# Plug-in comb bridge for slim relay sockets

## Who needs it
Panel builders often feed the same terminal on a whole row of interface relays. Today they wire a link from socket to socket. They need an insulated comb bridge that plugs into the row, so that one supply serves every relay.

## Goals
- One stock article for 20 sockets.
- Fitters shorten it on site with side cutters. Both pieces should remain usable as bridges.
- Fitted by hand with the power off. Removed undamaged with a flat screwdriver up to 3 mm wide.

## Must fit
- Sockets side by side on a rail, 6.2 mm each, 124 mm for the row.
- Each jumper slot takes a 2.8 x 0.8 mm flat tab (IEC 61210). Its tip must sit 6 to 7 mm below the housing top.
- First to last slot: 117.8 ± 0.2 mm.
- Each slot's spring contact resists with up to 5 N, going in or out.
- Partition plates are available to stand between groups of sockets.

## Targets
- 250 V AC, up to 36 A in total. Each socket terminal carries at most 6 A, so larger loads are fed at several sockets.
- Temperature rise at full load: 45 K at most.
- At least 0.5 mm of solid insulation over live metal outside the sockets; IP20 when fitted.
- Insulation to UL 94 V-0.
- Room above the housings: 12 mm high, 3.2 mm thick, no longer than the row.

## Environment
Indoor control cabinets, -40 to +70 °C, with occasional high humidity. Continuous duty for the life of the panel.

## Business
- 200,000 a year.
- Factory cost: €0.50 at most, packed.

The designer's answer:

## What the row asks of the bridge

Twenty slots at 5 N each make 100 N, in or out. The fitter presses on a narrow edge and later levers the bridge off, so the insulation carries real force as well as voltage.

A load of 36 A needs six feeds of 6 A. I size the conductor for the full 36 A along its whole length, which covers any arrangement of feeds and loads.

Cutting is the requirement that shapes most of the layout. Any short piece must still hold its conductor, take a thumb and offer something to lever on. Nothing essential can sit only at the ends.

## One piece of metal, and which metal

Separate tabs joined to a bar would add 20 joints, each with its own resistance and cost. I make bar and blades as one flat comb. The slots fix the blades at 2.8 x 0.8 mm, so the strip is 0.8 mm thick throughout.

The bar is 3.5 mm high, giving 2.8 mm² with no holes. In copper, its resistance over 117.8 mm is about 0.72 mΩ cold and 0.95 mΩ at 100 °C. The loss is 36² x 0.95 mΩ = 1.2 W. The insulated body has about 33 cm² of surface, so at 12 W/m²K its mean rise is 30 K. The copper runs hotter than that mean; I estimate 36 to 43 K.

Brass is cheaper and stronger, but a bar of the same section would lose about 4 W and rise about 100 K. To stay within 45 K it would have to be nearly 8 mm high. That leaves under 4 mm of the permitted 12 mm for everything behind it, including the place to lever. Copper ETP it is, with tin to keep the contacts from tarnishing.

## Holding plastic and copper together after a cut

One option is an extruded profile slipped over the bar, with two end caps. It needs little tooling, but the caps and their fitting are paid for on every bridge, and a cut piece could slide out of its profile. The €0.50 aim and 200,000 a year favour moulding the insulation round the comb: one insert, one shot, no loose parts.

The bar lies 0.6 mm behind the face that lands on the sockets. Plastic fills the 3.4 mm gaps between the blades to that depth and traps the bar. The shear area is 19 gaps x 2 sides x 3.4 x 0.6 = 78 mm², or about 75 mm² after the corner radii, so a 100 N pull gives 1.3 MPa. A two-pole piece has one full gap, 3.9 mm², and sees 10 N, or 2.5 MPa. Each length keeps its own lock.

## Somewhere to press and somewhere to lever

Pull tabs at the ends would leave a piece cut from the middle with none, so the grip runs the full length. The spine is 10.3 mm high and 2.8 mm thick. A 4 mm band surrounds all but the last 0.1 mm of the bar's height; behind it, away from the sockets, come a sloping shoulder, a thin web and a lip along the free edge. The screwdriver enters the channel and pushes the lip away from the sockets.

Channels on both faces would allow levering from either side. Even at the full 3.2 mm thickness, with the same 1.3 mm web, each would be only 0.95 mm deep. I put the web flush with the back and get one channel 1.5 mm deep. The blades are symmetrical, so the fitter can turn the bridge to face the channel either way.

Levering in the middle of the row takes an estimated 95 N, and about 51 N near an end. With the tip halfway along the lip, the force acts 1.4 mm from the web's middle, a moment of 133 Nmm. If 5.8 mm of web shares it, bending and tension come to about 95 MPa. Unfilled polyamide that has taken up moisture yields at roughly half that. I choose flame-retardant PA6 with 30% glass, a lip that thickens from 1.0 to 1.2 mm at its root, and 0.6 mm radii in the channel.

Pressing is milder. With 100 N under a 20 mm thumb, the web's 0.75 mm offset gives about 17 MPa in all.

## Where the cutters go

Side cutters slide on a smooth bar, so V-grooves guide them and thin the plastic. Each cutting place has two grooves on each face, 1.2 mm wide and 0.4 mm deep, either side of a 0.6 mm rib. The groove centres lie 0.9 mm either side of the boundary between sockets. Cut in the nearer groove, the kept piece ends 0.9 mm inside its last socket's width; the other piece must be trimmed to match at the second groove, or it would reach 0.9 mm past the boundary and foul a partition plate there. A single central groove would put bare copper right at the boundary.

In front the grooves cross band and lip; in the back they cross the band and run out just past it. The web stays whole, because it carries the levering load. Over the bar's faces the plastic is 1.0 mm thick, and 0.6 mm remains under the grooves.

There are 17 cutting places. The outermost gap at each end has none, since a cut there frees a single blade that bridges nothing.

## Finding twenty slots at once

The blade tips have 0.5 x 0.8 mm corner chamfers to find the slots along the row. Bevels of 0.2 x 0.6 mm on both faces open the spring contacts and leave a 0.4 mm blunt land. Blades stand 6.6 mm free, and the band's face stops on the housings.

## Making it

**Comb.** A progressive die suits this volume. It blanks the whole outline in one stroke, so pitch errors don't add up along the row. Blade roots and bar ends have 0.4 mm corner radii, half the strip's thickness. The tips are then coined. Plating comes last so that tin covers the cut edges.

**Spine.** A two-plate mould parts in the comb's middle plane. Outer walls have 1° of draft each way, and the channel and grooves open along the pull. The tool needs no slides, which serves the cost aim. Nothing is bought in beyond strip, plating and moulding compound.

## Order of assembly

1. Blank, coin and plate the comb.
2. Warm it to 60 °C and lay it in the mould at 80 °C. Copper and steel have then both grown about 0.07%, so the end blades meet their seats.
3. Close the mould, inject the spine, eject and trim the gate.
4. Test continuity and insulation, try the bridge in a 20-slot gauge, and pack.

## Check against the brief

- **Room:** length and height met, at 121.8 of 124 mm and 10.3 of 12 mm. The spine is 2.8 mm thick, but whether it seats straight enough to stay within 3.2 mm is to be tested, because of the bow named below.
- **Tabs and depth:** tab section met, at 2.8 x 0.8 mm. Blades reach 6.6 mm when the bridge seats flat; a bow that stays could take up to 0.6 mm of that, so depth is to be tested.
- **Span of 117.8 ± 0.2 mm:** nominal is exact; to be tested in the gauge.
- **36 A with 45 K rise:** to be tested. The estimate is 36 to 43 K, without contact losses. These must still be added, and the bar made higher if the total passes 45 K.
- **250 V AC, -40 to +70 °C and humidity:** to be tested. In 70 °C air the copper may reach about 113 °C. Continuous duty for the life of the panel isn't shown: the compound's long-term temperature rating has to be checked against that figure plus the rise from contact losses.
- **Solid insulation of 0.5 mm:** 0.59 mm at the thinnest as drawn, on the uncut bridge when it seats flat, but not yet shown as moulded. Moulding tolerance and the comb's shift in the mould must together take no more than 0.09 mm; sectioned first shots must show it. Missed at a cut end, where the copper is bare. Every cut end must have a partition plate at least 0.5 mm thick beside it to screen the copper, though each plate lengthens the row. Before release, a plate that does so must be found, and the buyer must accept it in place of plastic over the copper. The model doesn't yet include such a plate.
- **IP20:** to be tested in the sockets. A cut end misses it unless a partition plate stands beside it.
- **V-0:** to be tested. The compound is a V-0 grade, but the rating depends on thickness, and the cover goes down to about 0.6 mm.
- **Cutting into usable pieces:** to be tested. The layout gives pieces of 2 to 18 poles, but trial cuts must show that the glass-filled plastic doesn't crack. A 19-pole bridge has no guided cut.
- **Fitting and removal:** to be tested. The lip should yield at about 160 N, but perhaps at 115 N with the screwdriver at its very edge, against 95 N needed mid-row. Moisture weakens the plastic and may use up that margin, so the lip and web must be worked out again with the moist compound's strength, and thickened if they fall short, before the tool is cut. Starting near an end and levering a little at a time along the row is safer.
- **Cost:** not costed. Strip, plating, moulding, testing and packing have yet to be priced against the €0.50. The one-piece comb, the single shot and the mould without slides serve it.

Two trade-offs remain. Plastic shrinking on one side of the copper may bow the bridge by an estimated 0.6 mm along the blades and 1.1 mm sideways. Seating should flatten it, but first shots must show whether the mould needs a counter-curve. The copper also makes it heavy for a small jumper, at 8.9 g.

design.py (build123d, millimetres) builds the pieces and their assembly, and ends with product, the parts list, where each made piece names the folder of its shop programs. Its other words: bodies: what moves as one, the first standing still; joins: how the copies of a body hold; order: each copy with the way it comes from, and how far; stands: false if it is held, hung or bolted down; mounted: what a wall, door or bench holds; part_of: the larger machine; yearly: how many are made in a year; spec: the ratings, loads, sizes and flows of such a product; tools: tool points with their payload.

FILE: design.py
"""20-pole comb bridge for slim relay sockets: a tinned copper comb, overmoulded with a glass-filled polyamide spine."""
from build123d import *


POLES = 20
PITCH = 6.2
SPAN = (POLES - 1) * PITCH

# Blades: they plug into the sockets' jumper slots, and have the section of a 2.8 x 0.8 flat tab (IEC 61210)
BLADE_W = 2.8
STRIP_T = 0.8
BLADE_L = 6.6
CHAMFER_W = 0.5
CHAMFER_L = 0.8
BEVEL_L = 0.6
TIP_LAND = 0.4

# Bar
BAR_H = 3.5  # 2.8 mm2 of unpierced copper for 36 A
BAR_COVER = 0.6  # plastic over the bar between the blades, which locks the comb in
CORNER_R = 0.4  # at the blade roots and the bar's ends
COMB_L = SPAN + BLADE_W
COMB_H = BAR_H + BAR_COVER + BLADE_L

# Spine: a band round the bar, a sloping shoulder, a web flush with the back, and a lip to lever on
SPINE_L = 121.8
SPINE_H = 10.3
SPINE_T = 2.8
BAND_H = 4.0
SHOULDER_H = 1.8
WEB_T = 1.3
LIP_H = 1.0
LIP_ROOT_H = 1.2
EDGE_R = 0.25
ROOT_R = 0.6
DRAFT = 1

# Cutting places: two V-grooves beside a rib; the two poles at each end stay together
CUTS = POLES - 3
GROOVE_W = 1.2
GROOVE_DEPTH = 0.4
RUN_OUT = 1.6
RUN_OUT_DEPTH = 0.2  # leaves the full cover on the bar's lower edge
RIB_W = 0.6

COMB_PLACE = Location((0, 0, SPINE_H - BAR_COVER - BAR_H), (90, 0, 0))
PLUG_FORCE = 5 * POLES  # newtons against the sockets' springs, in or out
PRY_FORCE = 0.51 * PLUG_FORCE  # lifts the row from one end
MID_PRY_FORCE = 0.95 * PLUG_FORCE  # lifts it from the middle
ON_LIP = [-WEB_T / 2, (LIP_H + LIP_ROOT_H) / 2]  # y and z of the screwdriver's tip


def make_comb():
    """The conductor, lying flat. Origin: the middle of the bar's straight edge."""
    poles = GridLocations(PITCH, 0, POLES, 1).locations
    side, tip, chamfer_y = BLADE_W / 2, BLADE_W / 2 - CHAMFER_W, COMB_H - CHAMFER_L
    with BuildPart() as comb:
        with BuildSketch() as blank:
            Rectangle(COMB_L, BAR_H, align=(Align.CENTER, Align.MIN))
            with Locations(poles):
                Polygon((-side, 0), (side, 0), (side, chamfer_y), (tip, COMB_H), (-tip, COMB_H), (-side, chamfer_y),
                        align=None)
            fillet(blank.vertices().filter_by_position(Axis.Y, 0, BAR_H + BAR_COVER), CORNER_R)
        extrude(amount=STRIP_T / 2, both=True)

        # Lead-in on both faces of the tips
        with BuildSketch(Plane.YZ):
            Polygon((COMB_H - BEVEL_L, STRIP_T / 2), (COMB_H, TIP_LAND / 2), (COMB_H, STRIP_T / 2), align=None)
            mirror(about=Plane.XZ)
        extrude(amount=COMB_L, both=True, mode=Mode.SUBTRACT)
    return comb.part


def vee(y, z, depth):
    """A groove's section, level at height z, in the face at y."""
    with BuildSketch(Plane((0, y, z))) as diamond:
        Polygon((-GROOVE_W / 2, 0), (0, -depth), (GROOVE_W / 2, 0), (0, depth))
    return diamond.sketch.face()


def spine_body():
    """The spine's outer shape, without the comb's room."""
    front, back = -SPINE_T / 2, SPINE_T / 2
    web, band_z = back - WEB_T, SPINE_H - BAND_H
    grooves = [cut * side for cut in GridLocations(PITCH, 0, CUTS, 1) for side in GridLocations(GROOVE_W + RIB_W, 0, 2, 1)]

    with BuildPart() as groove:
        # In front it crosses band and lip, and runs out to a point down the shoulder
        extrude(vee(front, 0, GROOVE_DEPTH), SPINE_H)
        loft([vee(front, band_z, RUN_OUT_DEPTH), Vertex(0, front + (web - front) * RUN_OUT / SHOULDER_H, band_z - RUN_OUT)])
        # In the back it runs out under the band, so that the web has no notch
        extrude(vee(back, band_z, GROOVE_DEPTH), BAND_H)
        loft([vee(back, band_z, GROOVE_DEPTH), Vertex(0, back, band_z - RUN_OUT)])

    with BuildPart() as body:
        # Drafted both ways from the comb's middle plane
        with BuildSketch(Plane.XZ):
            Rectangle(SPINE_L, SPINE_H, align=(Align.CENTER, Align.MIN))
        extrude(amount=SPINE_T / 2, both=True, taper=DRAFT)
        fillet(body.faces().filter_by(Axis.Y).edges().filter_by(Axis.X), EDGE_R)

        # Screwdriver channel between shoulder and lip
        with BuildSketch(Plane.YZ) as channel:
            Polygon((front, LIP_H), (web, LIP_ROOT_H), (web, band_z - SHOULDER_H), (front, band_z), align=None)
            fillet(channel.vertices().group_by(Axis.X)[-1], ROOT_R)
        extrude(amount=SPINE_L, both=True, mode=Mode.SUBTRACT)

        with Locations(grooves):
            add(groove.part, mode=Mode.SUBTRACT)
    return body.part


def make_spine():
    """The insulation and grip, moulded round the comb. Origin: the middle of the face that the thumb presses."""
    body, comb = spine_body(), COMB_PLACE * make_comb()
    with BuildPart() as spine:
        add(body)
        add(comb, mode=Mode.SUBTRACT)
    return spine.part


if __name__ == "__main__":
    assembly = Compound(children=[
        COMB_PLACE * make_comb(),  # Comb-1
        Location((0, 0, 0)) * make_spine(),  # Spine-1
    ])

product = {
    "name": "20-pole relay socket comb bridge",
    "yearly": 200000,
    "pieces": {
        "Comb": {"folder": "comb", "material": "copper ETP", "finish": "tin"},
        "Spine": {"folder": "spine", "material": "PA6-GF30 V0", "finish": "black plastic"},
    },
    "bodies": {"bridge": ["Comb-1", "Spine-1"]},
    "joins": [["Spine-1", "Comb-1", "overmould"]],
    "order": [{"put": ["Comb-1"]},
              # The spine is not pushed on: it is injected round the comb in the mould
              {"put": ["Spine-1"], "from": [0, 0, -1], "travel": SPINE_H}],
    "stands": False,
    "mounted": ["Comb-1"],  # held only by the friction of the sockets' springs on the blades
    "part_of": "row of slim relay sockets on a DIN rail",
    "spec": {
        "size": [SPINE_L, SPINE_T, SPINE_H + BLADE_L], "grams": 8.9,
        # The current is the bar's total, the loss that of a hot bar fed from one end; each pole keeps to its socket's rating
        "volts": 250, "amps": 36, "hz": 50, "ka": 1, "watts_lost": 1.2, "cooling": "AN", "ip": 0,
        "mates": [["Comb-1", f"flat tabs {BLADE_W} x {STRIP_T} at {PITCH}"]],  # the sockets' own pitch, not a breaker comb's 17.8
        "swap": {"pull": [0, 0, -1], "grip": "Spine-1", "release": "screwdriver", "live": False, "tools": True},
        "loads": [  # pressed in by one thumb, pulled straight out, levered out at one end of the lip or in its middle
            {"on": "Spine-1", "newtons": PLUG_FORCE, "way": [0, 0, 1], "at": [0, 0, 0]},
            {"on": "Spine-1", "newtons": PLUG_FORCE, "way": [0, 0, -1]},
            {"on": "Spine-1", "newtons": PRY_FORCE, "way": [0, 0, -1], "at": [(SPAN - PITCH) / 2, *ON_LIP]},
            {"on": "Spine-1", "newtons": MID_PRY_FORCE, "way": [0, 0, -1], "at": [0, *ON_LIP]},
        ],
    },
}
